**Background**

A growers' cooperative loses ripe vine tomatoes because it can't find enough pickers. Its technical workshop will build a harvesting robot for the members' greenhouses, 60 a year. The robot drives along the heating pipes between the rows, cuts ripe trusses from both sides and lays them in a crate. The workshop does sheet metal, welding and machining. Tooling may cost at most 3,000 euro for any one part, and two fitters do all the assembly.

**Goals**

- Cut and keep hold of trusses of up to 0.8 kg. The stalks are 650 to 1,600 mm above the path and 500 to 650 mm to either side of its middle.
- Come in level, and straight across the path over the last 150 mm. The cutter must be able to stay still while the rest of the arm moves clear of stems and strings.
- Carry 5 kg at the tool mounting with the arm stretched out, for later tools.
- Carry one standard 600 x 400 mm crate with 15 kg in it.
- Reach 0.7 m/s on the pipes and 1.4 m/s on the path, and change rows without help.
- Work an 8-hour shift on one 48 V battery.

**Constraints**

- The pipes are 51 mm across, at 550 mm centres. Their tops are 51 mm above the path, and their ends are ramped.
- The vehicle, without its arm, is at most 950 mm wide and 1,700 mm long. The robot weighs at most 220 kg without harvest.
- People work in the same paths, and every row is left in reverse. Touching a person at either end must stop the robot, and so must a stop button.
- When the supply is cut, the arm must hold its position with its load.
- The air is up to 35 °C and damp, with dew and plant sap.
- Parts and labour should stay under 30,000 euro a robot.

**Design reasoning**

**Where the shoulder has to stand**

The stalks settle the layout. The tool has to stay level, so what counts is where the wrist can go. I take 256 mm from shoulder to elbow, 210 to the wrist and 144 to the tool flange. The wrist then reaches 466 mm from the shoulder. On a fixed mast it covers 932 mm of height at most, and the brief asks for 950. The mast must therefore lift.

Two stages of 137 mm give 274. On the pipes the shoulder then stands between 982 and 1,256 mm above the path. The lowest stalk is 332 below it and the highest 344 above, which leaves at least 314 mm of reach across the path for the 150 mm approach.

The near stalks are harder. The middle of the grip is 338 mm ahead of the wrist. For a stalk at 500, drawn back by 150, the wrist is only 12 mm from the middle of the path. With the elbow at its 135 degree limit the arm folds no shorter than 183 mm, and half the lift is only 137. I could stop the vehicle short of each such truss and reach along the row, but then every near truss costs an extra drive. A cross slide of 215 mm either way moves the shoulder to the far side instead, and leaves 227 mm. It has two 20 mm profile rails and a 16 x 5 ball screw, covered by bellows.

Six axes would place the cutter. A seventh, a roll in the upper arm, lets the elbow swing past a stem while the cutter stays where it is.

**Pipes and path with one vehicle**

A rail-only trolley would be lighter, but someone would have to carry it from row to row. I give the vehicle both kinds of running gear. On the path it stands on four castors and two 200 mm drive wheels on sprung arms. On the pipes it stands on four flanged rollers of 100 mm. The rollers' treads are 26.7 mm above the path, so they climb 24.3 onto the pipes. The drive wheels droop 7.9 mm and keep pushing until the driven front rollers grip.

All three drives have the same 400 W motor size and 20:1 reduction, at 2.5 turns a second. That gives 1.57 m/s on the wheels and 0.79 on the rollers. The wheels' gearheads are right-angled, so that their motors stand upright between the wheels. At 23 N m the driven axle pushes with 23 / 0.05 = 460 N.

The frame is welded from 40 x 40 x 3 mild steel tube, which needs only saw, drill and jig. The shell is 2 mm sheet, laser-cut and bent. A moulded shell would break the tooling limit.

**A column that must not rock**

Profile rails in both stages would be stiff, but they would be dear and would rust in this air. I nest three anodised square tubes of 140, 130 and 120 mm on sixteen dry acetal pads. The gap is 2 mm a side, and extrusions vary by more than the play I can allow. A steel shim under each pad, picked to the measured tubes, sets 0.04 to 0.09 mm of play at the tightest place of the stroke. At full lift the rows of pads are 143 and 123 mm apart, and at the highest stalk the cutter is 1,089 and 912 above their middles. With 0.09 mm of play it rocks by 0.09 x (1,089 / 143 + 912 / 123) = 1.4 mm to either side. Where the gap is wider it rocks more, so the play at full lift must be measured too. The camera sits under the cutter and can correct for that. The price is hand fitting on every column.

One braked gearmotor in the middle stage turns two Tr14x3 screw drives through equal gears, so both stages move together. The 3 mm lead is self-locking.

**Holding 5 kg at arm's length**

At the shoulder the load alone asks 5 x 9.81 x 0.61 = 30 N m. With the arm's own weight, and the cutter left on, I estimate 50 N m there, 26 at the elbow and 9.7 at the wrist. A complete bought arm is the alternative. I build seven hollow joints of one construction in three sizes instead, because the shop can turn the housings and replace a single joint. Gears, bearings, motors and encoders are bought.

With a gear efficiency of 0.75 the joints give:

- shoulder: 0.67 x 120 x 0.75 = 60 N m
- elbow: 0.34 x 120 x 0.75 = 31 N m
- wrist: 0.17 x 80 x 0.75 = 10.2 N m

The wrist has almost nothing over. These motors are ordered to size and their ratings are calculated, so each size needs a heat run in air of 35 °C.

The four larger joints have a pin brake. Its star slips at 0.58 N m, or 0.58 x 120 = 70 N m at the joint, which is above the load and spares the gear. The three small joints have no room for one. Their boards short the windings instead, which slows the fall but doesn't hold.

The six links are sand-cast in A356 and milled at their seats. Their necks change section all the way along, which would be slow to mill from solid, and a pattern should fit the tooling limit. Hubs and gear housings are turned from 7075, the other housings from 6061.

**Cut and hold in one stroke**

A catching tray would tangle in the leaves, so the cutter holds what it cuts. One blade swings past a fixed one. Below them a sprung clamp closes first on the stalk. Its spring gives 0.9 N m, or 17 N at the middle of the pads, 52 mm out. A truss of 0.8 kg then needs a friction of 7.8 / (2 x 17) = 0.23. At the pads' tips, 78 mm out, the spring gives only 11.5 N, and the truss needs 0.34. The actuator's 3 N m gives 38 N at the blade's tip, 78 mm from the pivot, and more further in. The blades are hardened 420 stainless, because sap and dew would rust plain steel.

**Leads, assembly and service**

An energy chain behind the column carries the cables to the slide, and an open turn of conduit follows the lift. Power and CAN pass from joint to joint through 8 mm tubes, with a plug before every joint. The cutter's lead runs outside the arm.

The frame is welded and coated first. Then come running gear, battery and electrics, slide, column, covers, arm and cutter. The front deck comes off without disturbing the bellows. With the crate off, the lid opens 45 degrees over battery and electrics. Six radial screws under a rubber band hold each joint in its link.

Bumper strips wrap both ends, since rows are left in reverse. They and two stop buttons open a safety relay, which drops the main contactor and the drives' torque.

**Check against the brief**

- Stalk heights and distances, level approach: met on the arm's centre lines, with 314 mm left at the highest stalk. Clearance to leaves is to be tested.
- Cutter still while the arm moves: met, as seven joints for six freedoms leave the elbow one to swing with.
- Truss of 0.8 kg: to be tested on wet stalks, also at the pads' tips; if it slips, the clamp needs a stronger spring.
- 5 kg at the flange: to be tested by heat runs; by calculation the wrist has 5% over, on an assumed efficiency. If it runs too hot, it needs a longer motor.
- Crate with 15 kg: it fits its stand; the lid's sag is to be tested.
- Speeds: met, 0.79 and 1.57 m/s for 0.7 and 1.4.
- Changing rows without help: to be tested on wet ramps.
- Eight hours: 48 V x 80 Ah / 8 h allows 480 W on average; to be tested.
- Size: met, 861 mm wide over the side stop button and 1,520 long over the bumpers, within 950 and 1,700.
- Mass: met, at about 200 kg of the 220 when the parts are added up.
- Stop on touch: the circuit is there at both ends, and the stop buttons open it too. Range sensors slow the robot to 0.25 m/s first; the stopping distance is to be tested.
- Holding without supply: missed. Lift, shoulder and elbow hold, but a loaded wrist sinks slowly. Before release the three small joints need brakes too, in longer housings, and the wrist's motor must still carry the load with them. The model still has these three joints without brakes, in the shorter housings.
- Damp and heat: anodised tubes, dry pads and stainless blades answer the damp; both are to be tested over a season. The slide's rails and ball screw under the bellows and the lift's two screws are still plain steel, and must be ordered in a rust-resistant grade.
- Tooling: sawn, laser-cut, turned and printed parts need none; the casting patterns and the tubes' dies are not costed, and need quotes before release.
- Two fitters for 60 robots a year: not shown; the hours for one robot, with the fitting of its column, are to be worked out.
- 30,000 euro: not costed; parts and labour must be priced first. The tube frame, folded shell, padded column and single joint construction serve it.

design.py (build123d, millimetres) builds the pieces and their assembly, and ends with product, the parts list, where each made piece names the folder of its shop programs. Part 1 of 6:

FILE: design.py
"""Greenhouse tomato harvester: pipe-rail vehicle, cross slide, telescopic column, seven-axis arm and truss cutter."""
import math
from bisect import bisect
from collections import defaultdict, namedtuple
from contextlib import contextmanager
from functools import cache

from build123d import *


# Body: x across the row, y from the front face rearward
WIDTH, LENGTH, CORNER = 820, 1460, 50
DECK_Z, DECK_T, SHELL_Z, SHELL_T = 346, 3, 126, 2  # high enough to roll over the pipes
SEAM_Y, SEAM_GAP, LID_SKIRT, RIM_W, RIM_T = 568, 1, 12, 28, 3
UNDER_DECK = DECK_Z - DECK_T
SLOT_X, SLOT_Y0, SLOT_Y1, FILLER_X = 358, 300, 535, 180
TRAY_DEPTH, TRAY_LEDGE, TRAY_POST_X, TRAY_POST_PITCH = 36, 17, 337, 160
Recess = namedtuple("Recess", "half z0 z1 depth sensor_z")
FRONT_RECESS, REAR_RECESS = Recess(163, 159, 289, 18, 251), Recess(185, 144, 288, 18, 263)
PAN_T, RANGER_PITCH, RANGER_DROP, RANGER_WINDOW = 1.5, 25, 24, (40, 22)
SPEAKER_X, SPEAKER_Z, SPEAKER_D, SPEAKER_HOLE = 282, 231, 112, 100
DISPLAY_W, DISPLAY_H, DISPLAY_Z, BUTTON_X, BUTTON_Z, SOCKET_PITCH = 104, 62, 191, 114, 204, 40
LAMP_Y, STOP_Y, LATCH_Y, LOCK_X, ANTENNA_AT, LID_PORT_X = 1217, 1305, 1390, -45, (-104, 1208), 80
SIDE_STOP_AT, SIDE_BUTTON_AT = (400, 216), (333, 298)
HINGE_X, HINGE_W, HINGE_LEAF, HINGE_PITCH, HINGE_REACH, HINGE_H = 320, 34, 23, 20, 17, 3.5
DECK_SCREWS = [(0, 16), (-297, 16), (297, 16), (-394, 160), (394, 160), (-394, 552), (394, 552)]
BEAM_SCREW_Y, BEAM_SCREW_XS, FILLER_SCREW_XS = 552, (-215, 215), (-110, 110)
STAND_W, STAND_Y0, STAND_Y1, STAND_H, STAND_T, STAND_BUFFER = 604, 670, 1175, 92, 2, (50, 10, 6)
FOOT_W, FOOT_H, FOOT_Y, FOOT_L, FOOT_PITCH = 40, 30, 890, 380, 320
CRATE_L, CRATE_W, CRATE_H, CRATE_AT = 600, 400, 118, (27, 900)
CRATE_PEG_PITCH = (480, 300)  # four screw heads stand in drain holes of the crate's floor
BUMPER_D, BUMPER_X, BUMPER_Y, BUMPER_Z, BUMPER_R, BUMPER_END = 40, 398, -10, 94, 75, 120
BUMPER_FLAT, CARRIER_T, CARRIER_H, BRACKET_X, BRACKET_W, BRACKET_T = 12, 6, 30, 257, 95, 4
BRACKET_Z, STIFFENER = BUMPER_Z + 2, (72, 20, 8)
SKIRT_X, SKIRT_Z, SONAR_X, SKIRT_SCREW_X = 165, 71, 140, 60

# Frame
TUBE, TUBE_WALL, TUBE_R, FRAME_Z, RAIL_X, SLEEVE_D = 40, 3, 4, 130, 360, 15
FRAME_TOP, BEAM_Y, BEAM_X = FRAME_Z + TUBE, 560, 379
NOSE_Y, BED_Y0, BED_Y1, SPRING_Y, BAY_Y, CASTOR_Y = 60, 300, 520, 900, 1170, 1238
TAIL_Y = LENGTH - NOSE_Y
TAB_YS, TAB_W, TAB_T = (60, 490, 640, 1225), 26, 5
RIVET_NUT_D, RIVET_NUT_HEAD, RIVET_NUT_L, RIVET_NUT_THREAD = 9, 10, 14, 9  # M6, small head

# Lid and its two gas springs
LID_RIB_X, LID_RIB_Y0, LID_RIB_Y1, LID_OPEN, LATCH_TURN, CAM_T, CAM_PLAY = 228, 610, 1410, 45, 90, 5, 0.5
STAY_X, STAY_EYE, STAY_LUG_T, STAY_HIGH, STAY_LOW = 264, 12, 8, (800, 316), (570, 205)
STAY_L, STAY_STROKE, STAY_NECK, STAY_TUBE_END = 340, 100, 22, 220
LID_LEAD_XS, LID_CLIP_YS, CLIP_H = (-22, 0, 22), (680, 900, 1120), 6

# Running gear
CASTOR_X, CASTOR_D, CASTOR_TRAIL, CASTOR_PLATE, CASTOR_PITCH = 150, 100, 32, 8, 56  # they swivel all round between the pipes, 20 clear of them
WHEEL_D, WHEEL_W, WHEEL_Y, SWING_X, SWING_T = 200, 50, 735, 175, 8
PIVOT_Y, PIVOT_Z, PIVOT_D, FORK_W, BOSS_L, SEAT_Z = 585, 110, 12, 64, 61.4, 64
SWING_DROOP, SWING_BUMP = 3, 2.4  # the wheels drop 7.9, so they push until the driven rollers grip the pipes
SPRING_WIRE, SPRING_D, SPRING_FREE = 3.5, 30, 82
SPRING_FITTED = FRAME_Z - SEAT_Z - SWING_T
DRIVE_PILOT, DRIVE_PITCH, DRIVE_SHAFT, DRIVE_SHOULDER, DRIVE_END, DRIVE_KEY_AT = 50, 64, 20, 12, 61, 36
GEARHEAD_L, ANGLE_L, WHEEL_MOTOR_L = 66, 80, 162  # 80 frame gearhead; 60 frame motor with brake and encoder
KEY_W, KEY_L, KEY_DEPTH, HUB_KEYWAY = 6, 25, 3.5, 12.8  # DIN 6885 on a 20 shaft
# The rails are 51 mm heating pipes on cross supports; their ramped ends lie on the path. The tyres climb 24.3 onto them,
# which leaves the castors as far, and the drooping drive wheels 16.5, above the path and the supports
GAUGE, ROLLER_D, TYRE_T, FLANGE_D, FLANGE_W = 550, 100, 6, 124, 12
AXLE_YS, AXLE_D, AXLE_END, PILLOW_H, PILLOW_PITCH, PILLOW_RING = (150, 1340), 25, 376, 33.3, 95, (-18.3, 12.7)  # UCP204
PILLOW_L, PACKER_T = 126, 20
AXLE_DROP = PILLOW_H + PACKER_T
AXLE_Z, ROLLER_X0, SPACER_L = FRAME_Z - AXLE_DROP, 237, 36
ROLLER_X1 = RAIL_X + PILLOW_RING[0] - SPACER_L
CHAIN_PITCH, CHAIN_W, SPROCKET_TEETH, SPROCKET_T, SPROCKET_L, SPROCKET_HUB = 15.875, 19, 10, 9, 25, 35  # 10B-1
CHAIN_SPAN, RAIL_DRIVE_Y, SPROCKET_X = 10 * CHAIN_PITCH, 104, ROLLER_X1 + SPACER_L - SPROCKET_L
CHAIN_X, GUARD_WALL, GUARD_EAR, GUARD_SCREW_YS = SPROCKET_X + SPROCKET_T / 2, 2, 8, (224, 246)
HOOD_SCREW_X, HOOD_SCREW_YS = RAIL_X + 8, (128, 152)
RAIL_DRIVE_Z = AXLE_Z + math.sqrt(CHAIN_SPAN**2 - (AXLE_YS[0] - RAIL_DRIVE_Y) ** 2)
RAIL_DRIVE_X, MOUNT_T, CHAIN_SLACKEN, CHAIN_TAKE_UP = ROLLER_X1 - DRIVE_SHOULDER - 1, 6, 1.5, 5

# Battery and electrics
BATTERY, BATTERY_FLOOR, BATTERY_SHEET, STRAP_X, STRAP_W = (470, 214, 232), 76, 2.5, 100, 40
BATTERY_POLE_X, CHARGE_PORT_X, BREAKER_X, BATTERY_PLUG_H = 30, -62, 62, 12
BATTERY_Y = (SPRING_Y + BAY_Y) / 2
BATTERY_SCREW_Y, BATTERY_LIP, FOAM_T, FOAM_SQUEEZED = 124, 25, 5, 3.3
PLATE_X, PLATE_Y0, PLATE_Y1, PLATE_T, PLATE_SCREW_X, PLATE_SCREW_YS = 335, 1174, 1412, 4, 300, (1181, 1400)
Unit = namedtuple("Unit", "w l h places")
SERVO_DRIVE = Unit(26, 112, 78, [(-312 + 32 * k, 1275) for k in range(5)])
CONTACTOR, MAIN_FUSE, CONTROL_FUSE = Unit(46, 56, 60, [(-133, 1240)]), Unit(30, 70, 36, [(-133, 1330)]), Unit(18, 40, 24, [(-97, 1235)])
SAFETY_RELAY, ROUTER = Unit(23, 80, 90, [(-100, 1325)]), Unit(90, 66, 26, [(0, 1332)])
CONVERTER_24, CONVERTER_12 = Unit(64, 130, 60, [(80, 1262)]), Unit(56, 76, 30, [(148, 1252)])
PRECHARGE, SHUNT_REGULATOR = Unit(32, 50, 30, [(-67, 1332)]), Unit(40, 50, 30, [(148, 1342)])
COMPUTER = Unit(130, 160, 62, [(255, 1288)])
Distributor = namedtuple("Distributor", "ways pitch w h at")
FUSE_BLOCK, RETURN_BAR, DISTRIBUTOR_EAR = Distributor(7, 19, 30, 34, (-242, 1363)), Distributor(8, 18, 20, 22, (-205, 1395)), 2.5
BOARD_T, CHASSIS_BOARD, CHASSIS_BOARD_AT, CHASSIS_BOARD_PITCH, STANDOFF = 1.6, (110, 80), (-30, 1245), (100, 70), 8
CHASSIS_PLUGS = dict(zip(("bus", "limits", "sonars", "front range", "lamp", "stop", "display", "rear range", "speakers", "supply"), [(17 * k, y) for y in (-33, 33) for k in range(-2, 3)]))

# Cross slide under the bellows
COLUMN_X, COLUMN_Y, SLIDE_HALF = -131, 410, 215
BED_X, BED_FRONT, BED_T, BED_SCREW_XS = 346, 226, 12, (-270, -90, 90, 270)
BED_TOP = FRAME_TOP + BED_T
GUIDE_Y, GUIDE_L, GUIDE_H, GUIDE_PITCH, BLOCK_X, BLOCK_H, BLOCK_PITCH, BLOCK_THREAD = 55, 640, 17.5, 60, 45, 30, (36, 32), 6  # HGR20 and HGH20CA
CARRIAGE_X, CARRIAGE_Y0, CARRIAGE_Y1, CARRIAGE_T, CARRIAGE_SINK = 98, -105, 90, 12, 5.5
GUIDE_W, GUIDE_SINK, GUIDE_SEAT_W = 20, 2, 24  # each rail lies against the outer wall of a milled seat
CARRIAGE_H = BLOCK_H - GUIDE_SINK
CARRIAGE_Z = BED_TOP + CARRIAGE_H
SCREW_Y, SCREW_H, SCREW_LEAD, NUT_X, NUT_BLOCK_L, NUT_D, NUT_PCD = 262, 25, 5, -33, 40, 28, 38  # 1605 ball screw
NUT_SCREW_Y, NUT_SCREW_PITCH = -94, 24
NUT_DOWEL_D, NUT_DOWEL_L, NUT_DOWEL_BEHIND, NUT_DOWEL_PITCH, NUT_BLOCK_TAIL = 5, 20, 9, 28, 15  # two dowels behind the screws take the thrust's moment
Support = namedtuple("Support", "x l bore rows")
LOOSE_SUPPORT, FIXED_SUPPORT, SUPPORT_PITCH, SUPPORT_NUT = Support(-300, 20, 10, (0,)), Support(222, 25, 12, (-6.5, 6.5)), 46, 7.5  # BF12 and BK12
SERVO_X, SERVO_PLATE_T, SERVO_PILOT, SERVO_PITCH, SERVO_FOOT_PITCH = 290, 12, 50, 49.5, 84  # 60 frame
BUFFER_D, BUFFER_L, STOP_L, STOP_W, STOP_H, STOP_PITCH, STOP_EYE, SWITCH_TAIL, SWITCH_NOSE = 16, 20, 12, 60, 50, 48, 10, 14, 8
STOP_X = SLIDE_HALF + CARRIAGE_X + BUFFER_L
COLLAR_X, COLLAR_Z, BELLOWS_H, BELLOWS_FOLDS = 80, 340, 33, 20
CONDUIT_AT, CONDUIT_R, LEAD_AT, SLACK_R = (35, 93), 45, (-22, 93), 17.5
TRACK_W, TRACK_H, TRACK_WALL, TRACK_R, TRACK_STRAIGHT, TRACK_END_L = 36, 16, 2.5, 38, 250, 30  # energy chain
TRACK_FIXED_X, TRACK_MOVING_X, TRACK_ARM_T = -70, -95, 3  # its moving end from the column's axis
TRACK_Y = COLUMN_Y + CARRIAGE_Y1 + TRACK_ARM_T + 0.5 + TRACK_W / 2

# Column
OUTER, MIDDLE, INNER, COLUMN_WALL, COLUMN_CHAMFER, COLUMN_LINE = 140, 130, 120, 3, 5, 23
OUTER_TOP, MIDDLE_TOP, INNER_TOP, TOP_PLATE_T = 572, 664, 833, 8
STAGE_DOWN, STAGE_UP = 62, 75  # each of two stages, 274 in all
BASE_T, BASE_BOSS, BASE_SCREWS, DRIVE_PLATE_T, NUT_PLATE_T = 8, 14, (90, 60), 20, 10
BASE_Y, BASE_POCKET = 72, 4
BASE_Z = CARRIAGE_Z + CARRIAGE_T
OUTER_Z = BASE_Z + BASE_T
MIDDLE_Z = OUTER_Z + BASE_BOSS + BUFFER_L + STAGE_DOWN
INNER_Z = MIDDLE_Z + DRIVE_PLATE_T + BUFFER_L + STAGE_DOWN + NUT_PLATE_T
PAD_L, PAD_W, PAD_T, PORT, WALL_SCREW_PITCH = 26, 104, 1.57, 49, 70
PAD_R, PAD_SHIM_T, PAD_SHIM_HOLE = 3, 0.4, 5  # a shim under each pad sets the column's play
PEG_D, PEG_FIT, PEG_L, PEG_CHAMFER, PEG_PITCH, PEG_END = 4, 0.08, 2.5, 0.3, 90, 14  # the pads' pegs show in the walls, PEG_END from a tube's end
GEAR_MODULE, GEAR_TEETH, GEAR_W, BACKLASH, LIFT_LEAD, LIFT_SCREW_D = 1.5, 36, 10, 0.12, 3, 14  # Tr14x3
LIFT_MOTOR_AT, LIFT_SPREAD, LIFT_MOTOR_PCD = (0, 26), 30, 40
LIFT_SCREW_Y = LIFT_MOTOR_AT[1] - math.sqrt((GEAR_MODULE * GEAR_TEETH) ** 2 - LIFT_SPREAD**2)
STANDING_AT, TURNING_AT = (-LIFT_SPREAD, LIFT_SCREW_Y), (LIFT_SPREAD, LIFT_SCREW_Y)
LOW_BUFFERS, HIGH_BUFFERS, LIFT_CABLE_AT, LIFT_SWITCH_AT = [(0, -50), (48, 30)], [(0, -46), (42, 22)], (-42, 24), (-38, 42)

# Arm
SHOULDER_H, UPPER_L, FORE_L, HAND_L = 240.5, 256, 210, 144
FOOT_SPLIT, UPPER_SPLIT, FORE_SPLIT, HAND_SPLIT = 141.5, 153, 133, 113
POSE = (0, 65, -21, -73, 4, -89, -22)
LIMITS = (178, 130, 178, 135, 178, 128, 360)
GAP, RIM, BAND_W, BAND_T, BAND_SCREW = 0.3, 3.3, 7, 0.8, 6.7
STEP = RIM + BAND_W
NECK_SECTIONS, DISC = 18, 23
LINK_WALL, BARREL_WALL, WEB = 3.3, 4, 3
FOOT_D, FOOT_PCD, FOOT_FLARE, FOOT_PANEL, FOOT_SOCKET_ZS = 107, 92, 62, 39, (26, 47, 64)
LEAD_HOLE, WEB_HOLE, WAY_Y, WAY_W, WAY_H = 3.5, 20, 15.6, 14, 5.6
PHASE_WIRE, BUS_WIRE, CAN_WIRE, BUS_PLUG, BUS_HEADROOM = 2.3, 2.6, 2, (12, 5, 20), 4.2  # 0.75 and 2.5 mm2
# The bus to each module as bends (straight length before, side, angle, radius): the service loop up to the plug, and the module's own lead behind it
BusWay = namedtuple("BusWay", "loop lead")
BUS_WAYS = (
    BusWay(((1, -52, 67, 10), (22, 134, 77, 10), (12, 178, 244, 21)), ((1, -170, 175, 11),)),
    BusWay(((14, -11, 30, 11),), ((0, 57, 159, 10), (0, 136, 116, 18), (17, -166, 59, 11), (3, -75, 37, 17), (1, 85, 52, 13))),
    BusWay(((0, 59, 74, 28), (10, 160, 152, 17), (12, 171, 105, 12)), ((1, 166, 136, 11),)),
    BusWay(((14, -2, 24, 14),), ((1, 100, 198, 10), (4, -155, 199, 11), (10, -42, 63, 27), (0, 92, 75, 9), (0, -96, 5, 11), (0, -93, 6, 9))),
    BusWay(((0, 132, 79, 24), (2, 32, 152, 18), (6, 18, 112, 11)), ((0, 40, 123, 10),)),
    BusWay(((11, 130, 7, 38),), ((0, 82, 152, 9), (2, -93, 150, 9), (5, 75, 35, 9), (1, -129, 46, 10), (0, -77, 11, 9), (4, 84, 20, 9))),
    BusWay(((1, 91, 109, 9), (0, -132, 50, 10), (4, 1, 74, 12), (3, -24, 180, 12)), ((0, -17, 168, 11),)),
)
TIE_ZS = (47, 41)  # from the shoulder's and the elbow's axis
FOOT_BORE, FOOT_RECESS, FOOT_RECESS_H, CONTROLLER_PCD, CONTROLLER_DECK = 66, 80, 12, 73, 12
TOOL_PCD, TOOL_PILOT = 49, 20
# Joint modules, with z = 0 where two links part and the output toward +z
# Where the wires are soldered into a drive board, seen on its parts: the bus comes in and goes on as plus, minus and the CAN pair; the outlet feeds the brake or the tool
Card = namedtuple("Card", "piece d phases bus_in bus_out outlet")
JOINT_BOARD = Card("Joint board", 52, ((-14.4, 14.6), (-4.8, 19.6), (4.8, 19.6)), ((-23.2, -2), (-21.5, 8.8), (22.6, 7.8), (23.4, 4.8)), ((-21.9, -7.8), (-19.2, -13.2), (-1.5, -23.6), (1.5, -23.6)), ((22.8, -6.5), (21.8, -9.5)))
WRIST_BOARD = Card("Wrist board", 42, ((-11.7, 12.5), (-4, 16), (4, 16)), ((-18, 3), (16.8, -7.2), (-7.4, -17.3), (-4.4, -18.3)), ((-18, -3), (11.5, -14.2), (7.2, -17.5), (4.2, -18.4)), ((2.9, -13.6), (6.2, -13.6)))
BUS_HOLE, PHASE_HOLE = 3, 1.6
TEACH_PADS = ((0.4, -10.6), (4.8, -10.6), (2.6, -10.6))  # on the wrist board: the flange's blue and green buttons and their return
# The gears are full-length high-torque cup sets of sizes 20, 17 and 14, which bear 64, 51 and 14 N m on average and 107, 70 and 30 in repeated peaks
# A stator's length takes in its winding's ends, of which the end plate makes room for sink; a rotor's sizes are those of its magnets
Size = namedtuple("Size", "name d split back cap bearing gear gear_d gear_w cup_d cup_l chamber pcd bolt bolt_l hub_pcd hub_bolt dowel_pcd stator stator_l sink rotor rotor_l brake_l card ratio torque peak speed")
LARGE = Size("Large", 80, -26, 61, 68, (30, 55, 10), 20, 70, 7.5, 50, 24, 56, 62, 3, 40, 21, 4, 23, 60, 19, 3, 42, 15, 2.8, JOINT_BOARD, 120, 60, 107, 180)
MEDIUM = Size("Medium", 70, -22, 56, 60, (25, 41, 8), 17, 60, 6.5, 43, 21, 47, 54, 3, 35, 17.5, 3, 19.2, 52, 15, 3, 35, 11, 2.8, JOINT_BOARD, 120, 30, 60, 225)
SMALL = Size("Small", 62, -20, 50, 52, (20, 36, 8), 14, 50, 6, 35.5, 18, 39, 44, 2.5, 30, 15, 2.5, 15.6, 42, 12, 2, 29, 8, 0, WRIST_BOARD, 80, 10, 20, 225)
HUB_TOP, BEARING_TOP, SEAL_FLOOR, SEAL_SQUEEZE, CUP_BOSS, HUB_BOLT_L, SEAT_PLAY = 11, -3.8, -1.8, 0.35, 3.6, 25, 0.1
HUB_FILLET, HUB_HAUNCH = 3, 7  # a hub's web carries the joint's tilting moment: its root is rounded, and the large hub's deep floor rises toward the rim
CUP_PILOT, DOWEL_L, DOWEL_SLIP = 2, 10, 0.02
SPLINE_DOWEL_ROOM, CUP_DOWEL_ROOM = 0.1, 0.05  # circular spline and flexspline are centred by rim and pilot and gripped by their screws; the dowels take what a peak adds
RIM_RELIEF = 0.2  # a link is screwed down on its hub's top, and stays this far clear of the hub's flange
CUP_NUT_PILOT, CUP_NUT_THREAD, CUP_NUT_D, CUP_NUT_GAP = 1, 5.8, 27, 1
ROTOR_FLOAT = 0.3  # the rear bearing locates the rotor, and the front one has this much end room in its seat
SHIM_T, SHIM_NIP = 0.3, 0.01  # the shim is picked to the measured bearing, so that the clamp ring stands this far proud
ROTOR_BEARING, SHAFT_BORE, SHAFT_COLLAR, SHAFT_FLANGE, SHAFT_FLAT, CABLE_TUBE, CABLE_BORE = (15, 24, 5), 11, 17, 19, 8, 10, 8
GREASE_WALL, LEAD_ROOM, END_PLATE_T, JOINT_BOARD_HOLE, JOINT_BOARD_PCD, SPACER_H = 1.5, 0.6, 5.3, 9, 35, 6.7
AIR_GAP, WINDING_INSET, LEAD_RING_BORE, LEAD_RING_T = 0.4, 2, 38, 1.2  # the winding's ends are narrower than the stack
WINDING_ROOM, BEARING_BOSS_D, ROTOR_HUB_D, PLATE_PILOT = 0.3, 28, 22, 0.7  # the winding reaches into a recess of the end plate, round the rear bearing's boss
SHAFT_END, TRACK_FACE, HEAD_FACE, HEAD_T = -2, -3.8, -4.2, 1  # the encoder, from the brake's face
# Pin brake, from the end plate's back: a spring shoots the solenoid's pin between the arms of a star, which slips on its tolerance ring at 0.58 N m
STAR_D, STAR_ROOT, STAR_ARMS, STAR_ARM_W, STAR_BORE, STAR_ZS, STAR_HUB, STAR_HUB_TOP = 30, 23, 6, 3, 16, (-3, -0.5), 17.8, 1
SOLENOID, SOLENOID_X, SOLENOID_SINK, SOLENOID_EAR, SOLENOID_EAR_X, SOLENOID_PITCH, BRAKE_PIN_D, BRAKE_STROKE = (14, 11, 9), 15.5, 2.5, 2, 26, 16, 3, 2.5
HEAT_BLOCK_RS, HEAT_BLOCK_ARC, HEAT_LAND_ARC, HEAT_PAD_T, HEAT_PAD_GAP = (15.5, 23.8), 140, 104, 1, 0.8
Levels = namedtuple("Levels", "seat bearing gear_top gear stator end plate brake board")
# Necks: z from the bending axis, half width, front, widest line, back, fullness
Link = namedtuple("Link", "bend roll reach rows")
SHOULDER = Link(LARGE, LARGE, SHOULDER_H - FOOT_SPLIT, ((-88.7, 40, -40, 0, 40, 2), (-80, 39, -37.5, 1, 41, 2), (-68, 34.5, -29, 6, 43, 2.1), (-54, 28, -18, 13, 47.5, 2.3), (-43, 26.5, -13.5, 16, 50.5, 2.5), (-32, 29, -13, 17, 51.5, 2.6), (-18, 33, -13, 17, 51.5, 2.6)))
ELBOW = Link(MEDIUM, MEDIUM, UPPER_L - UPPER_SPLIT, ((-92.7, 35, -35, 0, 35, 2), (-84, 34, -33.5, 0, 35.5, 2), (-70, 29, -26, 5, 38, 2.1), (-54, 24.5, -15, 13, 43, 2.3), (-40, 23.5, -9.5, 17, 45.5, 2.5), (-28, 25.5, -9, 18, 46, 2.6), (-16, 29, -9, 18, 46, 2.6)))
WRIST = Link(SMALL, SMALL, FORE_L - FORE_SPLIT, ((-66.7, 31, -31, 0, 31, 2), (-61, 28.5, -29, 0, 31.5, 2), (-51, 23, -19, 7, 35.5, 2.1), (-41, 21.5, -10, 13, 40.5, 2.3), (-33, 21.5, -7.5, 16, 42.5, 2.5), (-24, 23.5, -7, 16, 43, 2.6), (-14, 26, -7, 16, 43, 2.6)))
UPPER_ARM = Link(LARGE, MEDIUM, UPPER_SPLIT, ((18, 31, -48, -40, -32, 3), (30, 29, -48, -39.5, -31.5, 3), (42, 27.5, -48, -38, -28, 2.8), (52, 28, -47.5, -32, -14, 2.5), (64, 30, -46, -22, 8, 2.2), (78, 33, -43, -10, 28, 2), (96, 35, -39, -1.5, 35, 2), (120, 35, -36, 0, 35, 2), (142.7, 35, -35, 0, 35, 2)))
FOREARM = Link(MEDIUM, SMALL, FORE_SPLIT, ((15, 27, -44, -36, -28, 3), (26, 25.5, -44, -35.5, -27.5, 3), (37, 24.5, -44, -34, -24, 2.8), (46, 25, -43.5, -30, -12, 2.5), (57, 26, -42, -22, 8, 2.2), (70, 28.5, -38.5, -8, 27, 2), (86, 31, -34, -1, 31, 2), (104, 31, -32, 0, 31, 2), (122.7, 31, -31, 0, 31, 2)))
HAND = Link(SMALL, SMALL, HAND_SPLIT, ((13, 24, -42, -34, -26, 3), (23, 23, -42, -33.5, -25.5, 3), (32, 22, -42, -32, -22, 2.8), (39, 23, -41.5, -22, -1, 2.4), (46, 25, -40, -13, 20, 2.1), (54, 27.5, -37.5, -5, 29, 2), (65, 30.5, -34, -1, 31, 2), (80, 31, -32, 0, 31, 2), (102.7, 31, -31, 0, 31, 2)))

# Cutter: x from the tool flange to the tip, z up
ADAPTER_T, ADAPTER_TAIL, PLATE_TOP, CUTTER_T, CUTTER_W, CUTTER_SCREW_Y = 6, 60, 2, 10, 46, 16
ACTUATOR_X, ACTUATOR_D, ACTUATOR_H, ACTUATOR_PCD, CRANK_PCD = 75, 56, 44, 38, 13
JAW_X, TIP_X, CRANK_R, JAW_OPEN = 142, 220, 22, 24
BLADE_T, BLADE_W, BLADE_LAP, BLADE_ROOT, BEVEL, BLADE_LAND = 2.5, 14, 0.8, 170, 30, 0.2
GRIP_T, GRIP_X0, THROAT_X, JAW_SCREW_XS, JAW_SCREW_Y = 5, 168, 169, (178, 204), 9.7
CLAMP_LEAD, CLAMP_LOW, CLAMP_HUB, CLAMP_PIN_X, PIN_D, PIN_L = 4, -12, 10, 34, 4, 24
COIL_WIRE, COIL_R, COIL_PITCH, COIL_PRELOAD, ANCHOR_X, BUSH_LOW = 2.5, 9, 2.6, 26, -26, -24.5
LEVER_TOP, WAVE_GAP = PLATE_TOP + 2 * BLADE_T, 0.6
BAR_T, BAR_W, BAR_END, BAR_SCREW_Y, CAMERA_X, CAMERA, CAMERA_PITCH = 7, 30, 88, 9, 67, (23, 42, 42), 20

# Standard parts: pitch, clearance hole, cap head, countersunk head, socket, nut flats, nut height
Thread = namedtuple("Thread", "pitch clear head sunk socket flats nut")
METRIC = {2: Thread(0.4, 2.4, 3.8, 4.5, 1.5, 4, 1.6), 2.5: Thread(0.45, 2.9, 4.5, 5.6, 2, 5, 2), 3: Thread(0.5, 3.4, 5.5, 6.72, 2.5, 5.5, 2.4),
          4: Thread(0.7, 4.5, 7, 8.96, 3, 7, 3.2), 5: Thread(0.8, 5.5, 8.5, 11.2, 4, 8, 4.7), 6: Thread(1, 6.6, 10, 13.44, 5, 10, 5.2),
          8: Thread(1.25, 9, 13, 17.92, 6, 13, 6.8), 10: Thread(1.5, 11, 16, 22.4, 8, 16, 8.4)}
WASHER_M6 = (6.4, 12, 1.6)
BOND = 0.04  # play on the diameter of a seat that takes retaining compound
ADD, CUT = Mode.ADD, Mode.SUBTRACT
FLIP, TO_X, TO_MINUS_X, TO_Y, TO_MINUS_Y = Rot(180, 0, 0), Rot(0, 90, 0), Rot(0, -90, 0), Rot(-90, 0, 0), Rot(90, 0, 0)
UP, DOWN, LEFT, RIGHT, FORE, AFT = (0, 0, 1), (0, 0, -1), (-1, 0, 0), (1, 0, 0), (0, -1, 0), (0, 1, 0)
SIDES = (-1, 1)
Hole = namedtuple("Hole", "at d depth thread pitch sunk", defaults=(0, 0, 0))
hole_table = []  # every hole, as it is modelled


# ---------------------------------------------------------------- features
def outline(points, plane=Plane.XY):
    """A face through the corners (u, v) or (u, v, radius)."""
    edges, corners = [], [Vector(p[0], p[1]) for p in points]
    ends = []
    for k, (point, here) in enumerate(zip(points, corners)):
        back, on = (corners[k - 1] - here).normalized(), (corners[(k + 1) % len(points)] - here).normalized()
        r, half = point[2] if len(point) > 2 else 0, math.radians(back.get_angle(on)) / 2
        reach = r / math.tan(half) if r else 0
        ends.append((here + back * reach, here + on * reach))
        if r:
            edges.append(Edge.make_three_point_arc(ends[-1][0], here + (back + on).normalized() * (r / math.sin(half) - r), ends[-1][1]))
    edges += [Edge.make_line(a[1], b[0]) for a, b in zip(ends, ends[1:] + ends[:1]) if (a[1] - b[0]).length > 1e-6]
    return plane * Face(Wire(edges))


def rectangle(u0, u1, v0, v1, r=0):
    return [(u0, v0, r), (u1, v0, r), (u1, v1, r), (u0, v1, r)]


def mirrored(half):
    """The whole of an outline that is symmetric about u = 0."""
    return [*half, *[(-p[0], *p[1:]) for p in reversed(half) if p[0]]]


def strip(line, t, r):
    """The section of a sheet t thick, bent to the inner radius r, that lies left of the line."""
    right, left = [], []
    for k, p in enumerate(line):
        a = Vector(*p) - Vector(*line[k - 1]) if k else Vector(*line[1]) - Vector(*p)
        b = Vector(*line[k + 1]) - Vector(*p) if k < len(line) - 1 else a
        a, b = a.normalized(), b.normalized()
        q, bend = Vector(*p) + Vector(-a.Y - b.Y, a.X + b.X) * (t / (1 + a.dot(b))), round(a.cross(b).Z)
        right.append((*p, {1: r + t, -1: r, 0: 0}[bend]))
        left.append((q.X, q.Y, {1: r, -1: r + t, 0: 0}[bend]))
    return right + left[::-1]


def slab(points, w0, w1, plane=Plane.XY, mode=ADD):
    """Extrudes an outline from w0 to w1 along the plane's normal."""
    extrude(outline(points, plane.offset(w0)), amount=w1 - w0, dir=plane.z_dir, mode=mode)


def spin(points, at=Location(), mode=ADD):
    """Revolves a section (radius, height) about the z axis of a place."""
    revolve(at * outline(points, Plane.XZ), axis=Axis(at.position, at.z_axis.direction), mode=mode)


def block(x0, x1, y0, y1, z0, z1, places=(Location(),), mode=ADD):
    with Locations(*[at * Pos((x0 + x1) / 2, (y0 + y1) / 2, (z0 + z1) / 2) for at in places]):
        Box(abs(x1 - x0), abs(y1 - y0), abs(z1 - z0), mode=mode)


def rod(d, z0, z1, places=(Location(),), mode=ADD):
    with Locations(*[at * Pos(0, 0, (z0 + z1) / 2) for at in places]):
        Cylinder(d / 2, abs(z1 - z0), mode=mode)


def hexagon(flats, z0, z1, mode=ADD):
    slab([polar(flats / math.sqrt(3), 60 * k) for k in range(6)], z0, z1, mode=mode)


def drill(places, d, depth):
    hole_table.extend(Hole(at, d, depth) for at in places)
    rod(d, -depth, 0, places, CUT)


def pin_hole(places, d, depth):
    """A blind reamed hole, with the drill's point under it."""
    drill(places, d, depth)
    with Locations(*[at * Pos(0, 0, -depth) * FLIP for at in places]):
        Cone(d / 2 - 0.1, 0, 0.3 * d, align=(Align.CENTER, Align.CENTER, Align.MIN), mode=CUT)


def clear(places, m, depth):
    drill(places, METRIC[m].clear, depth)


def tap(places, m, depth, blind=True, fine=None):
    """A thread at its major diameter; a blind one has its tap drill three pitches deeper."""
    pitch = fine or METRIC[m].pitch
    hole_table.extend(Hole(at, m - pitch, depth + 3 * pitch * blind, m, pitch) for at in places)
    rod(m, -depth, 0, places, CUT)
    if blind:
        rod(m - pitch, -depth - 3 * pitch, 0, places, CUT)


def countersink(places, m, depth, proud=0.0):
    """For an ISO 10642 screw whose head lies at the place, in a face that stands proud of it."""
    sunk_hole(places, METRIC[m].clear / 2, METRIC[m].sunk / 2, depth, proud)


def sunk_hole(places, r, head, depth, proud=0.0):
    hole_table.extend(Hole(at * Pos(0, 0, proud), 2 * r, depth + proud, sunk=2 * (head + proud)) for at in places)
    with BuildPart(mode=Mode.PRIVATE) as cutter:
        spin([(0, -depth), (r, -depth), (r, r - head), (head + proud + 0.1, proud + 0.1), (0, proud + 0.1)])
    with Locations(*places):
        add(cutter.part, mode=CUT)


def polar(r, angle):
    return r * math.cos(math.radians(angle)), r * math.sin(math.radians(angle))


def spots(points, z=0, turn=Location()):
    return [Pos(x, y, z) * turn for x, y in points]


def grid(xs, ys, z=0, turn=Location()):
    return spots([(x, y) for x in xs for y in ys], z, turn)


def pair(pitch):
    return -pitch / 2, pitch / 2


def circle(pcd, count, z=0, start=0, turn=Location()):
    return spots([polar(pcd / 2, start + 360 * k / count) for k in range(count)], z, turn)


def radial(r, count, z, start=0):
    return [Rot(0, 0, start + 360 * k / count) * Pos(r, 0, z) * TO_X for k in range(count)]


def on(frame, places):
    return [frame * at for at in places]


@cache
def make_ring(bore, d, z0, z1):
    with BuildPart() as ring:
        spin(rectangle(bore / 2, d / 2, z0, z1))
    return ring.part


# ---------------------------------------------------------------- standard parts
@cache
def make_cap_screw(m, length):
    with BuildPart() as screw:
        spin([(0, -length), (m / 2, -length), (m / 2, 0), (METRIC[m].head / 2, 0), (METRIC[m].head / 2, m), (0, m)])
        hexagon(METRIC[m].socket, m / 2, m, CUT)
    return screw.part


@cache
def make_flush_screw(m, length):
    with BuildPart() as screw:
        head = METRIC[m].sunk / 2
        spin([(0, -length), (m / 2, -length), (m / 2, m / 2 - head), (head, 0), (0, 0)])
        hexagon(0.6 * m, -0.4 * m, 0, CUT)
    return screw.part


def make_hex_screw(m, length):
    with BuildPart() as screw:
        rod(m, -length, 0)
        hexagon(METRIC[m].flats, 0, 0.64 * m)
    return screw.part


@cache
def make_set_screw(m, length):
    with BuildPart() as screw:
        rod(m, -length, 0)
        hexagon(m / 2, -m / 2, 0, CUT)
    return screw.part


@cache
def make_nut(m, locking=False):
    with BuildPart() as nut:
        hexagon(METRIC[m].flats, 0, METRIC[m].nut)
        if locking:
            rod(0.9 * METRIC[m].flats, 0, METRIC[m].nut + max(1.55, 0.3 * m))
        rod(m, 0, 2 * m, mode=CUT)
    return nut.part


@cache
def make_panel_nut(m):
    with BuildPart() as nut:
        rod(m + 10, 0, 4) if m > 40 else hexagon(m + 5, 0, 4)
        rod(m, 0, 4, mode=CUT)
    return nut.part


@cache
def make_shoulder_screw(d, length, m, thread):
    with BuildPart() as screw:
        r = d / 2 - 0.02
        spin([(0, -length - thread), (m / 2, -length - thread), (m / 2, -length), (r, -length), (r, 0), (0.8 * d, 0), (0.8 * d, 0.7 * d), (0, 0.7 * d)])
        hexagon(d / 2, 0.3 * d, 0.7 * d, CUT)
    return screw.part


def make_race(bearing, outer):
    """One ring of a bearing (bore, outside, width) that stands on z = 0."""
    bore, d, w = bearing
    parting = bore + 0.32 * (d - bore)
    return make_ring(parting + 0.1, d, 0, w) if outer else make_ring(bore, parting, 0, w)


def keyway(length, z0, z1, plane=Plane.XY, mode=CUT, play=0.0):
    slab(rectangle(-length / 2, length / 2, play - KEY_W / 2, KEY_W / 2 - play, KEY_W / 2 - play), z0, z1, plane, mode)


def make_key():
    with BuildPart() as key:
        keyway(KEY_L - 0.2, 0, KEY_W, mode=ADD)
    return key.part


def keyed_bore(z0, z1):
    rod(DRIVE_SHAFT, z0, z1, mode=CUT)
    block(0, HUB_KEYWAY, -KEY_W / 2, KEY_W / 2, z0, z1, mode=CUT)


def make_buffer():
    with BuildPart() as buffer:
        spin([(0, -8), (3, -8), (3, 0), (BUFFER_D / 2, 0), (BUFFER_D / 2, BUFFER_L, 2), (0, BUFFER_L)])
    return buffer.part


def make_grommet(wall):
    with BuildPart() as grommet:
        spin([(3.5, 1.5), (8, 1.5), (8, 0), (6, 0), (6, -wall), (6.6, -wall), (5.6, -wall - 1.5), (3.5, -wall - 1.5)])
    return grommet.part


def make_rivet_nut():
    """The bulge that setting raises behind the wall is left undrawn"""
    r, head, thread = RIVET_NUT_D / 2, RIVET_NUT_HEAD / 2, RIVET_NUT_THREAD - RIVET_NUT_L
    with BuildPart() as nut:
        spin([(3, -RIVET_NUT_L), (r, -RIVET_NUT_L), (r, r - head), (head, 0), (3.2, 0), (3.2, thread), (3, thread)])
    return nut.part


def make_clinch_nut():
    with BuildPart() as nut:
        spin([(1.5, -0.9), (2.1, -0.9), (2.1, 0), (3.15, 0), (3.15, 1.5), (1.5, 1.5)])
    return nut.part


def make_proximity_switch():
    with BuildPart() as switch:
        rod(8, -SWITCH_TAIL, SWITCH_NOSE)
        hexagon(12, 0, 3)
    return switch.part


@cache
def make_dowel(d, length):
    with BuildPart() as dowel:
        r, lead = d / 2, d / 10
        spin([(0, 0), (r - lead, 0), (r, lead), (r, length - lead), (r - lead, length), (0, length)])
    return dowel.part


# ---------------------------------------------------------------- frame
def box_tube(length, w=TUBE, h=TUBE, wall=TUBE_WALL, r=TUBE_R):
    """Along x, about the origin."""
    slab(rectangle(*pair(w), *pair(h), r), *pair(length), Plane.YZ)
    slab(rectangle(*pair(w - 2 * wall), *pair(h - 2 * wall), r - wall), *pair(length), Plane.YZ, CUT)


RAIL_L, RAIL_MIDDLE, CROSS_L = TAIL_Y - NOSE_Y + TUBE, (TAIL_Y + NOSE_Y) / 2, 2 * RAIL_X - TUBE
BRACKET_SCREW_XS = [s * BRACKET_X + x for s in SIDES for x in pair(BRACKET_W - 30)]
PILLOW_YS = [y + k for y in AXLE_YS for k in pair(PILLOW_PITCH)]
TRAY_SCREW_XS = (-215, -STRAP_X, STRAP_X, 215)


def on_tube(top, bottom=()):
    return spots(top, TUBE / 2) + spots(bottom, -TUBE / 2, FLIP)


RIVET_NUTS = {
    "Side rail": on_tube([(y - RAIL_MIDDLE, 0) for y in TAB_YS]),
    "Nose member": on_tube([], [(x, 0) for x in (*BRACKET_SCREW_XS, -SKIRT_SCREW_X, SKIRT_SCREW_X)]),
    "Bed member": on_tube([(x, 0) for x in BED_SCREW_XS]),
    "Spring member": on_tube([(x, BATTERY_Y - BATTERY_SCREW_Y - SPRING_Y) for x in TRAY_SCREW_XS]),
    "Bay member": on_tube([(x, BATTERY_Y + BATTERY_SCREW_Y - BAY_Y) for x in TRAY_SCREW_XS] + [(s * PLATE_SCREW_X, PLATE_SCREW_YS[0] - BAY_Y) for s in SIDES]),
    "Tail member": on_tube([(s * PLATE_SCREW_X, PLATE_SCREW_YS[1] - TAIL_Y) for s in SIDES], [(x, 0) for x in BRACKET_SCREW_XS]),
}


def frame_tube(piece, length=CROSS_L, sleeves=(), threads=()):
    with BuildPart() as tube:
        box_tube(length)
        sunk_hole(RIVET_NUTS[piece], RIVET_NUT_D / 2, RIVET_NUT_HEAD / 2, TUBE_WALL)
        if sleeves:
            ends = [(x, 0) for x in sleeves]
            sunk_hole(on_tube(ends, ends), SLEEVE_D / 2 + 0.1, SLEEVE_D / 2 + 2, TUBE_WALL)  # weld chamfers, dressed flush
        if threads:
            tap(threads, 3, TUBE_WALL, False)
    return tube.part


def make_side_rail():
    guards = on_tube([(y - RAIL_MIDDLE, RAIL_X - HOOD_SCREW_X) for y in HOOD_SCREW_YS], [(y - RAIL_MIDDLE, 0) for y in GUARD_SCREW_YS])
    return frame_tube("Side rail", RAIL_L, [y - RAIL_MIDDLE for y in PILLOW_YS], guards)


def make_nose_member():
    return frame_tube("Nose member")


def make_bed_member():
    return frame_tube("Bed member")


def make_spring_member():
    return frame_tube("Spring member", sleeves=pair(2 * SWING_X))


def make_bay_member():
    return frame_tube("Bay member")


def make_castor_member():
    with BuildPart() as member:
        box_tube(CROSS_L)
    return member.part


def make_tail_member():
    return frame_tube("Tail member")


POST_L = UNDER_DECK - TUBE - FRAME_TOP
HINGE_SCREW_XS = [s * HINGE_X + x for s in SIDES for x in pair(HINGE_PITCH)]
HINGE_Y = SEAM_Y + SEAM_GAP / 2

def make_frame_sleeve():
    """Keeps a through bolt from crushing the tube."""
    return make_ring(METRIC[10].clear, SLEEVE_D, 0, TUBE)


def make_post():
    with BuildPart() as post:
        box_tube(POST_L)
    return post.part


def make_deck_beam():
    with BuildPart() as beam:
        box_tube(2 * BEAM_X)
        tap(grid(BEAM_SCREW_XS + FILLER_SCREW_XS, [BEAM_SCREW_Y - BEAM_Y], TUBE / 2) + grid(HINGE_SCREW_XS, [HINGE_Y - HINGE_REACH - BEAM_Y], TUBE / 2), 3, TUBE_WALL, False)
    return beam.part


CASTOR_SCREWS = grid(pair(CASTOR_PITCH), pair(CASTOR_PITCH))
CASTOR_H = FRAME_Z - CASTOR_PLATE


def make_castor_pad():
    with BuildPart() as pad:
        slab(rectangle(-38, 38, -40, 40, 5), -CASTOR_PLATE, 0)
        tap(CASTOR_SCREWS, 6, CASTOR_PLATE, False)
    return pad.part


def make_pivot_lug():
    """x rearward from the pivot, y up."""
    x, y = BED_Y1 + TUBE / 2 - PIVOT_Y, FRAME_Z + TUBE / 2 - PIVOT_Z
    with BuildPart() as lug:
        slab([(x, y - 15), (-10, -15, 15), (15, -15, 15), (15, 18, 15), (x + 20, y + 15, 15), (x, y + 15)], -SWING_T, 0)
        drill([Location()], PIVOT_D + 0.1, SWING_T)
    return lug.part


# ---------------------------------------------------------------- running gear
def make_castor_plate():
    with BuildPart() as plate:
        slab(rectangle(-36, 36, -36, 36, 6), -2.5, 0)
        rod(52, -9, 0)
        clear(CASTOR_SCREWS, 6, 2.5)
    return plate.part


CASTOR_AXLE = Pos(0, CASTOR_TRAIL, CASTOR_D / 2 - CASTOR_H) * TO_X


def make_castor_fork():
    with BuildPart() as fork:
        rod(52, -17, -9.05)
        low = CASTOR_D / 2 - CASTOR_H - 10
        for x in (-18, 15):
            slab([(-18, -16), (18, -16), (CASTOR_TRAIL + 14, low, 8), (CASTOR_TRAIL - 8, low, 8)], x, x + 3, Plane.YZ)
        rod(10, -20, 20, [CASTOR_AXLE])
    return fork.part


def make_castor_wheel():
    with BuildPart() as wheel:
        spin([(5.05, -14.5), (12, -14.5), (12, -13), (CASTOR_D / 2, -13, 4), (CASTOR_D / 2, 13, 4), (12, 13), (12, 14.5), (5.05, 14.5)])
    return wheel.part


DRIVE_SCREWS = grid(pair(DRIVE_PITCH), pair(DRIVE_PITCH))


RAIL_MOTOR = Pos(0, 0, -GEARHEAD_L)
WHEEL_MOTOR = Pos(-ANGLE_L / 2, 0, -GEARHEAD_L - ANGLE_L / 2) * TO_X
MOTOR_SOCKET = Pos(0, 42, 22 - WHEEL_MOTOR_L) * TO_Y


def gearmotor_case(motor):
    """The gearhead's face on z = 0, and the motor behind the place given."""
    slab(rectangle(-40, 40, -40, 40, 8), -12, 0)
    rod(DRIVE_PILOT - 0.05, 0, 3)
    rod(72, -GEARHEAD_L, -12)
    slab(rectangle(-30, 30, -30, 30, 7), -WHEEL_MOTOR_L, 0, Plane(motor))
    block(-12, 12, -14, 14, -12, 0, [motor * MOTOR_SOCKET])
    rod(25.1, -12, 3, mode=CUT)
    drill(DRIVE_SCREWS, 6, 12)


def make_gearmotor_case():
    """A right-angle unit: its motor stands upright, so that two fit between the wheels."""
    with BuildPart() as case:
        slab(rectangle(*pair(ANGLE_L), *pair(ANGLE_L), 8), -GEARHEAD_L - ANGLE_L, -GEARHEAD_L)
        gearmotor_case(WHEEL_MOTOR)
    return case.part


def make_rail_gearmotor_case():
    with BuildPart() as case:
        gearmotor_case(RAIL_MOTOR)
    return case.part


def make_gearmotor_shaft():
    with BuildPart() as shaft:
        rod(25, -11.9, DRIVE_SHOULDER)
        rod(DRIVE_SHAFT, 0, DRIVE_END)
        keyway(KEY_L, DRIVE_SHAFT / 2 - KEY_DEPTH, DRIVE_SHAFT, Plane((0, 0, DRIVE_KEY_AT), (0, 0, 1), (1, 0, 0)))
        drill([Pos(0, 0, DRIVE_END)], 6, 16)
    return shaft.part


WHEEL_FACE = DRIVE_END + 1


def make_drive_wheel():
    with BuildPart() as wheel:
        r, z0 = WHEEL_D / 2, DRIVE_SHOULDER  # the tyre is flush with the hub's inner end, and runs clear between the pipes
        z1 = z0 + WHEEL_W
        spin([(0, DRIVE_SHOULDER), (22, DRIVE_SHOULDER), (22, z0 + 20), (r - 22, z0 + 20), (r - 20, z0), (r, z0, 5), (r, z1, 5), (r - 20, z1), (r - 22, z1 - 20), (22, z1 - 20), (22, WHEEL_FACE), (0, WHEEL_FACE)])
        keyed_bore(0, z1)
    return wheel.part


def make_swing_arm():
    """x rearward from the pivot, y up."""
    x, y, end, seat = WHEEL_Y - PIVOT_Y, WHEEL_D / 2 - PIVOT_Z, SPRING_Y - PIVOT_Y - 24, SEAT_Z - PIVOT_Z
    with BuildPart() as arm:
        slab([(-20, -18, 15), (x - 48, y - 48, 20), (end, seat - 8), (end, seat + 22, 4), (x + 48, y + 48, 20), (x - 48, y + 48, 20), (-20, 20, 15)], *pair(SWING_T))
        drill([Pos(0, 0, SWING_T / 2)], 22.3, SWING_T)
        drill([Pos(x, y, SWING_T / 2)], DRIVE_PILOT + 0.3, SWING_T)
        clear(on(Pos(x, y, SWING_T / 2), DRIVE_SCREWS), 6, SWING_T)
    return arm.part


def make_pivot_boss():
    with BuildPart() as boss:
        z = BOSS_L / 2
        spin([(7, 0.5 - z), (7.5, -z), (10.5, -z), (11, 0.5 - z), (11, z - 0.5), (10.5, z), (7.5, z), (7, z - 0.5)])
    return boss.part


def make_pivot_bush():
    with BuildPart() as bush:
        spin([(PIVOT_D / 2 + 0.02, -16), (7.03, -16), (7.03, 0), (10, 0), (10, 1), (PIVOT_D / 2 + 0.02, 1)])
    return bush.part


def make_spring_seat():
    with BuildPart() as seat:
        slab([(-19, -24), (19, -24), (19, 16, 8), (-19, 16, 8)], 0, SWING_T)
        slab(rectangle(-5.5, 5.5, -10.5, 9.5, 5.5), 0, SWING_T, mode=CUT)
    return seat.part


def make_wheel_spring():
    return make_ring(SPRING_D - 2 * SPRING_WIRE, SPRING_D, 0, SPRING_FITTED)


AXLE_KEY_ZS = (GAUGE / 2, SPROCKET_X + SPROCKET_L / 2)


def make_axle():
    with BuildPart() as axle:
        r = DRIVE_SHAFT / 2 - 0.01
        half = [(0, AXLE_END), (r - 1, AXLE_END), (r, AXLE_END - 1), (r, ROLLER_X0, 0.4), (AXLE_D / 2 - 0.5, ROLLER_X0), (AXLE_D / 2, ROLLER_X0 - 0.5)]
        spin(half + [(p[0], -p[1], *p[2:]) for p in reversed(half)])
        for z in (*AXLE_KEY_ZS, -AXLE_KEY_ZS[0]):
            keyway(KEY_L, DRIVE_SHAFT / 2 - KEY_DEPTH, DRIVE_SHAFT, Plane((0, 0, z), (0, 0, 1), (1, 0, 0)))
    return axle.part


def make_rail_roller():
    with BuildPart() as roller:
        w, r, seat = ROLLER_X1 - ROLLER_X0, DRIVE_SHAFT / 2, (ROLLER_D - BOND) / 2 - TYRE_T
        spin([(r, 1), (r + 1, 0), (FLANGE_D / 2, 0, 2), (FLANGE_D / 2, FLANGE_W - 5, 2), (ROLLER_D / 2, FLANGE_W), (seat, FLANGE_W), (seat, w - 1), (seat - 1, w), (r + 1, w), (r, w - 1)])
        block(0, HUB_KEYWAY, -KEY_W / 2, KEY_W / 2, 0, w, mode=CUT)
    return roller.part


def make_roller_tyre():
    """Polyurethane of 95 Shore A, which grips the pipe three times as well as a bare roller."""
    return make_ring(ROLLER_D - 2 * TYRE_T, ROLLER_D, FLANGE_W, ROLLER_X1 - ROLLER_X0 - 1)


def make_axle_spacer():
    return make_ring(21, 28, 0, SPACER_L)


def make_sprocket_spacer():
    return make_ring(21, 28, 0, SPACER_L - SPROCKET_L)


PILLOW_BOLTS = [Pos(0, y, PILLOW_H - 14) * FLIP for y in pair(PILLOW_PITCH)]


def make_pillow_block():
    """The axle along x, the foot upward."""
    with BuildPart() as housing:
        slab(rectangle(-18, 18, *pair(PILLOW_L), 8), PILLOW_H - 14, PILLOW_H)
        rod(64, -12, 12, [TO_X])
        rod(34.1, -12, 12, [TO_X], CUT)
        clear(PILLOW_BOLTS, 10, 14)
    return housing.part


def make_pillow_packer():
    with BuildPart() as packer:
        block(*pair(TUBE), *pair(PILLOW_L), -PACKER_T, 0)
        clear(grid([0], pair(PILLOW_PITCH)), 10, PACKER_T)
    return packer.part


PILLOW_SCREW = Pos(DRIVE_SHAFT / 2 + 6, 0, -15.2) * TO_X


def make_pillow_ring():
    with BuildPart() as ring:
        spin(rectangle(DRIVE_SHAFT / 2, 17, *PILLOW_RING))
        rod(5, -7, 2, [PILLOW_SCREW], CUT)
    return ring.part


SPROCKET_R = CHAIN_PITCH / 2 / math.sin(math.pi / SPROCKET_TEETH)
SPROCKET_SCREW = Pos(DRIVE_SHAFT / 2 - KEY_DEPTH + KEY_W + 6, 0, 17) * TO_X


def make_sprocket():
    with BuildPart() as sprocket:
        rod(2 * SPROCKET_R + 7, 0, SPROCKET_T)
        rod(10.4, 0, SPROCKET_T, circle(2 * SPROCKET_R, SPROCKET_TEETH), CUT)
        rod(SPROCKET_HUB, 0, SPROCKET_L)
        keyed_bore(0, SPROCKET_L)
        drill([SPROCKET_SCREW], 6, 8)
    return sprocket.part


def make_chain():
    """A closed band with a channel for the teeth; the links are left undrawn"""
    loop = lambda r: rectangle(-r, CHAIN_SPAN + r, -r, r, r)
    with BuildPart() as chain:
        slab(loop(SPROCKET_R + 7), *pair(CHAIN_W))
        slab(loop(SPROCKET_HUB / 2 + 0.05), *pair(CHAIN_W), mode=CUT)
        slab(loop(SPROCKET_R + 3.7), *pair(SPROCKET_T + 0.6), mode=CUT)
    return chain.part


CHAIN_ANGLE = math.degrees(math.asin((AXLE_YS[0] - RAIL_DRIVE_Y) / CHAIN_SPAN))
CHAIN_LEAN = Rot(CHAIN_ANGLE, 0, 0)
CHAIN_PLANE, GUARD_R, GUARD_W = Plane(CHAIN_LEAN * Plane.YZ.location), SPROCKET_R + 11, CHAIN_W / 2 + 2
GUARD_SCREWS = grid([RAIL_X - CHAIN_X], [y - AXLE_YS[0] for y in GUARD_SCREW_YS], AXLE_DROP - GUARD_EAR, FLIP)
HOOD_SCREWS = grid([HOOD_SCREW_X - CHAIN_X], [y - AXLE_YS[0] for y in HOOD_SCREW_YS], AXLE_DROP + TUBE + GUARD_EAR)


def make_chain_guard():
    """A sheath that slides over the chain from below; x from the chain's plane, y and z from the axle."""
    sheath = lambda r: [(-r, -r, r), (r, -r, r), (r, CHAIN_SPAN), (-r, CHAIN_SPAN)]
    x, y0, y1, side = RAIL_X - CHAIN_X + 9, GUARD_SCREW_YS[0] - 8 - AXLE_YS[0], GUARD_SCREW_YS[1] + 8 - AXLE_YS[0], GUARD_W + GUARD_WALL
    with BuildPart() as guard:
        slab(sheath(GUARD_R + GUARD_WALL), -side, side, CHAIN_PLANE)
        slab([(-side, 15), (side, 15), (side, y0, 4), (x, y0, 4), (x, y1, 4), (-side, y1, 12)], AXLE_DROP - GUARD_EAR, AXLE_DROP)
        slab(sheath(GUARD_R), -GUARD_W, GUARD_W, CHAIN_PLANE, CUT)
        slab(sheath(SPROCKET_HUB / 2 + 3), -side, side, CHAIN_PLANE, CUT)
        drill(GUARD_SCREWS, 4, GUARD_EAR)
    return guard.part


def make_chain_hood():
    """Closes the guard's top, over the motor's sprocket and shaft end."""
    arch = lambda r, low: [(-r, low), (r, low), (r, CHAIN_SPAN + CHAIN_TAKE_UP + r, r), (-r, CHAIN_SPAN + CHAIN_TAKE_UP + r, r)]
    r, side, hub = GUARD_R + GUARD_WALL + 0.8, GUARD_W + GUARD_WALL + 0.8, SPROCKET_HUB / 2 + 3
    end, rail = RAIL_DRIVE_X + DRIVE_END + 2 - CHAIN_X, AXLE_DROP + TUBE
    with BuildPart() as hood:
        slab(arch(r + GUARD_WALL, CHAIN_SPAN - 45), -side, side + GUARD_WALL, CHAIN_PLANE)
        slab(arch(hub + GUARD_WALL, 60), side, end + GUARD_WALL, CHAIN_PLANE)
        slab(rectangle(end, HOOD_SCREW_X + 7 - CHAIN_X, HOOD_SCREW_YS[0] - 8 - AXLE_YS[0], HOOD_SCREW_YS[1] + 8 - AXLE_YS[0], 2), rail, rail + GUARD_EAR)
        slab(arch(r, 0), -side, side, CHAIN_PLANE, CUT)
        slab(arch(hub, 0), side, end, CHAIN_PLANE, CUT)
        block(-side, 60, -80, 40, 0, rail, mode=CUT)
        rod(28, rail, rail + 18, [Pos(RAIL_X - CHAIN_X, -PILLOW_PITCH / 2)], CUT)  # clears the pillow block's nut
        drill(HOOD_SCREWS, 4, GUARD_EAR)
    return hood.part


RAIL_MOUNT = Location(Plane((RAIL_DRIVE_X, NOSE_Y, FRAME_TOP), AFT, RIGHT))
RAIL_SEAT = Pos(RAIL_DRIVE_Y - NOSE_Y, RAIL_DRIVE_Z - FRAME_TOP) * Rot(0, 0, 90 + CHAIN_ANGLE)  # x up the chain
RAIL_DRIVE_TURN = Rot(0, 0, -135)  # the chain covers none of the motor's screws


def make_rail_drive_mount():
    """Welded to the top and back of the nose member; x rearward, y up. Its slots run along the chain and set the tension."""
    x, y, edge, flat = RAIL_SEAT.position.X, RAIL_SEAT.position.Y, TUBE / 2, TUBE / 2 - TUBE_R
    slots = [(Location(), DRIVE_PILOT / 2 + 0.15)] + [(Pos((RAIL_DRIVE_TURN * at).position), METRIC[6].clear / 2) for at in DRIVE_SCREWS]
    with BuildPart() as mount:
        slab([(-flat, 0), (edge, 0), (edge, -edge - flat), (edge + 12, -edge - flat, 6), (x + 58, y - 40, 20), (x + 58, y + 62, 20), (-flat, y + 62, 20)], 0, MOUNT_T)
        for at, r in slots:
            slab(rectangle(-r - CHAIN_SLACKEN, r + CHAIN_TAKE_UP, -r, r, r), 0, MOUNT_T, Plane(RAIL_SEAT * at), CUT)
    return mount.part


# ---------------------------------------------------------------- battery and electrics
BATTERY_TOP = BATTERY_FLOOR + BATTERY_SHEET + BATTERY[2]


def make_battery_tray():
    t, half, x = BATTERY_SHEET, (BAY_Y - SPRING_Y - TUBE) / 2 - 1, BATTERY[0] / 2 + 4
    with BuildPart() as tray:
        edge = BATTERY_SCREW_Y + 12
        slab(strip([(-edge, FRAME_TOP), (-half, FRAME_TOP), (-half, BATTERY_FLOOR), (half, BATTERY_FLOOR), (half, FRAME_TOP), (edge, FRAME_TOP)], t, t), 8 - x, x - 8, Plane.YZ)
        lip = BATTERY_FLOOR + BATTERY_LIP
        slab(strip([(-x, lip), (-x, BATTERY_FLOOR), (x, BATTERY_FLOOR), (x, lip)], t, t), *pair(BATTERY[1] - 40), Plane.XZ)
        clear(grid(TRAY_SCREW_XS, (-BATTERY_SCREW_Y, BATTERY_SCREW_Y), FRAME_TOP + t), 6, t)
        block(-12, 12, 0, 12, 0, t, [Pos(s * SWING_X, -edge - 1, FRAME_TOP) for s in SIDES], CUT)
    return tray.part


def make_battery_strap():
    t, half, z = BATTERY_SHEET, BATTERY[1] / 2 + 3, FRAME_TOP + BATTERY_SHEET
    with BuildPart() as strap:
        edge, top = BATTERY_SCREW_Y + 12, BATTERY_TOP + FOAM_SQUEEZED
        slab(strip([(-edge, z), (-half, z), (-half, top), (half, top), (half, z), (edge, z)], t, t), *pair(STRAP_W), Plane.YZ)
        clear(grid([0], (-BATTERY_SCREW_Y, BATTERY_SCREW_Y), z + t), 6, t)
    return strap.part


def make_battery_pad():
    with BuildPart() as pad:
        block(*pair(STRAP_W), *pair(BATTERY[1] - 34), 0, FOAM_T)
    return pad.part


def make_battery():
    w, l, h = BATTERY
    with BuildPart() as battery:
        slab(rectangle(*pair(w), *pair(l), 8), 0, h)
        fillet(battery.edges().filter_by(Plane.XY), 3)
        block(*pair(2 * BATTERY_POLE_X + 24), l / 2 - 47, l / 2 - 17, h, h + BATTERY_PLUG_H)
        block(-12, 12, l / 2 - 41, l / 2 - 17, h, h + BATTERY_PLUG_H, grid([CHARGE_PORT_X], [0]))
        block(-9, 9, l / 2 - 62, l / 2 - 17, h, h + 5, grid([BREAKER_X], [0]))
        block(-4, 4, l / 2 - 38, l / 2 - 32, h, h + BATTERY_PLUG_H, grid([BREAKER_X], [0]))
    return battery.part


def unit_screws(unit, z=0):
    return grid([0], pair(unit.l + 12), z)


def make_unit(unit, fins=0, studs=False, signals=False):
    """An electrical unit on two screw ears, with its terminals on top: two studs under caps, or a strip at the back and one for signals at the front."""
    with BuildPart() as case:
        slab(rectangle(*pair(unit.w), *pair(unit.l), 2), 0, unit.h)
        block(-9, 9, *pair(unit.l + 22), 0, 2)
        clear(unit_screws(unit, 2), 4, 2)
        if fins:
            block(-1.5, 1.5, 22 * signals - unit.l / 2, unit.l / 2 - 22, unit.h - 8, unit.h, grid([unit.w * ((k + 1) / (fins + 1) - 0.5) for k in range(fins)], [0]), CUT)
        if studs:
            rod(14, unit.h, unit.h + 8, grid([0], pair(unit.l / 2)))
        else:
            block(3 - unit.w / 2, unit.w / 2 - 3, unit.l / 2 - 16, unit.l / 2 - 4, unit.h, unit.h + 8, [Location(), Rot(0, 0, 180)][:1 + signals])
    return case.part


def distributor_ways(bar, z):
    return grid([bar.pitch * (k - (bar.ways - 1) / 2) for k in range(bar.ways)], [0], z)
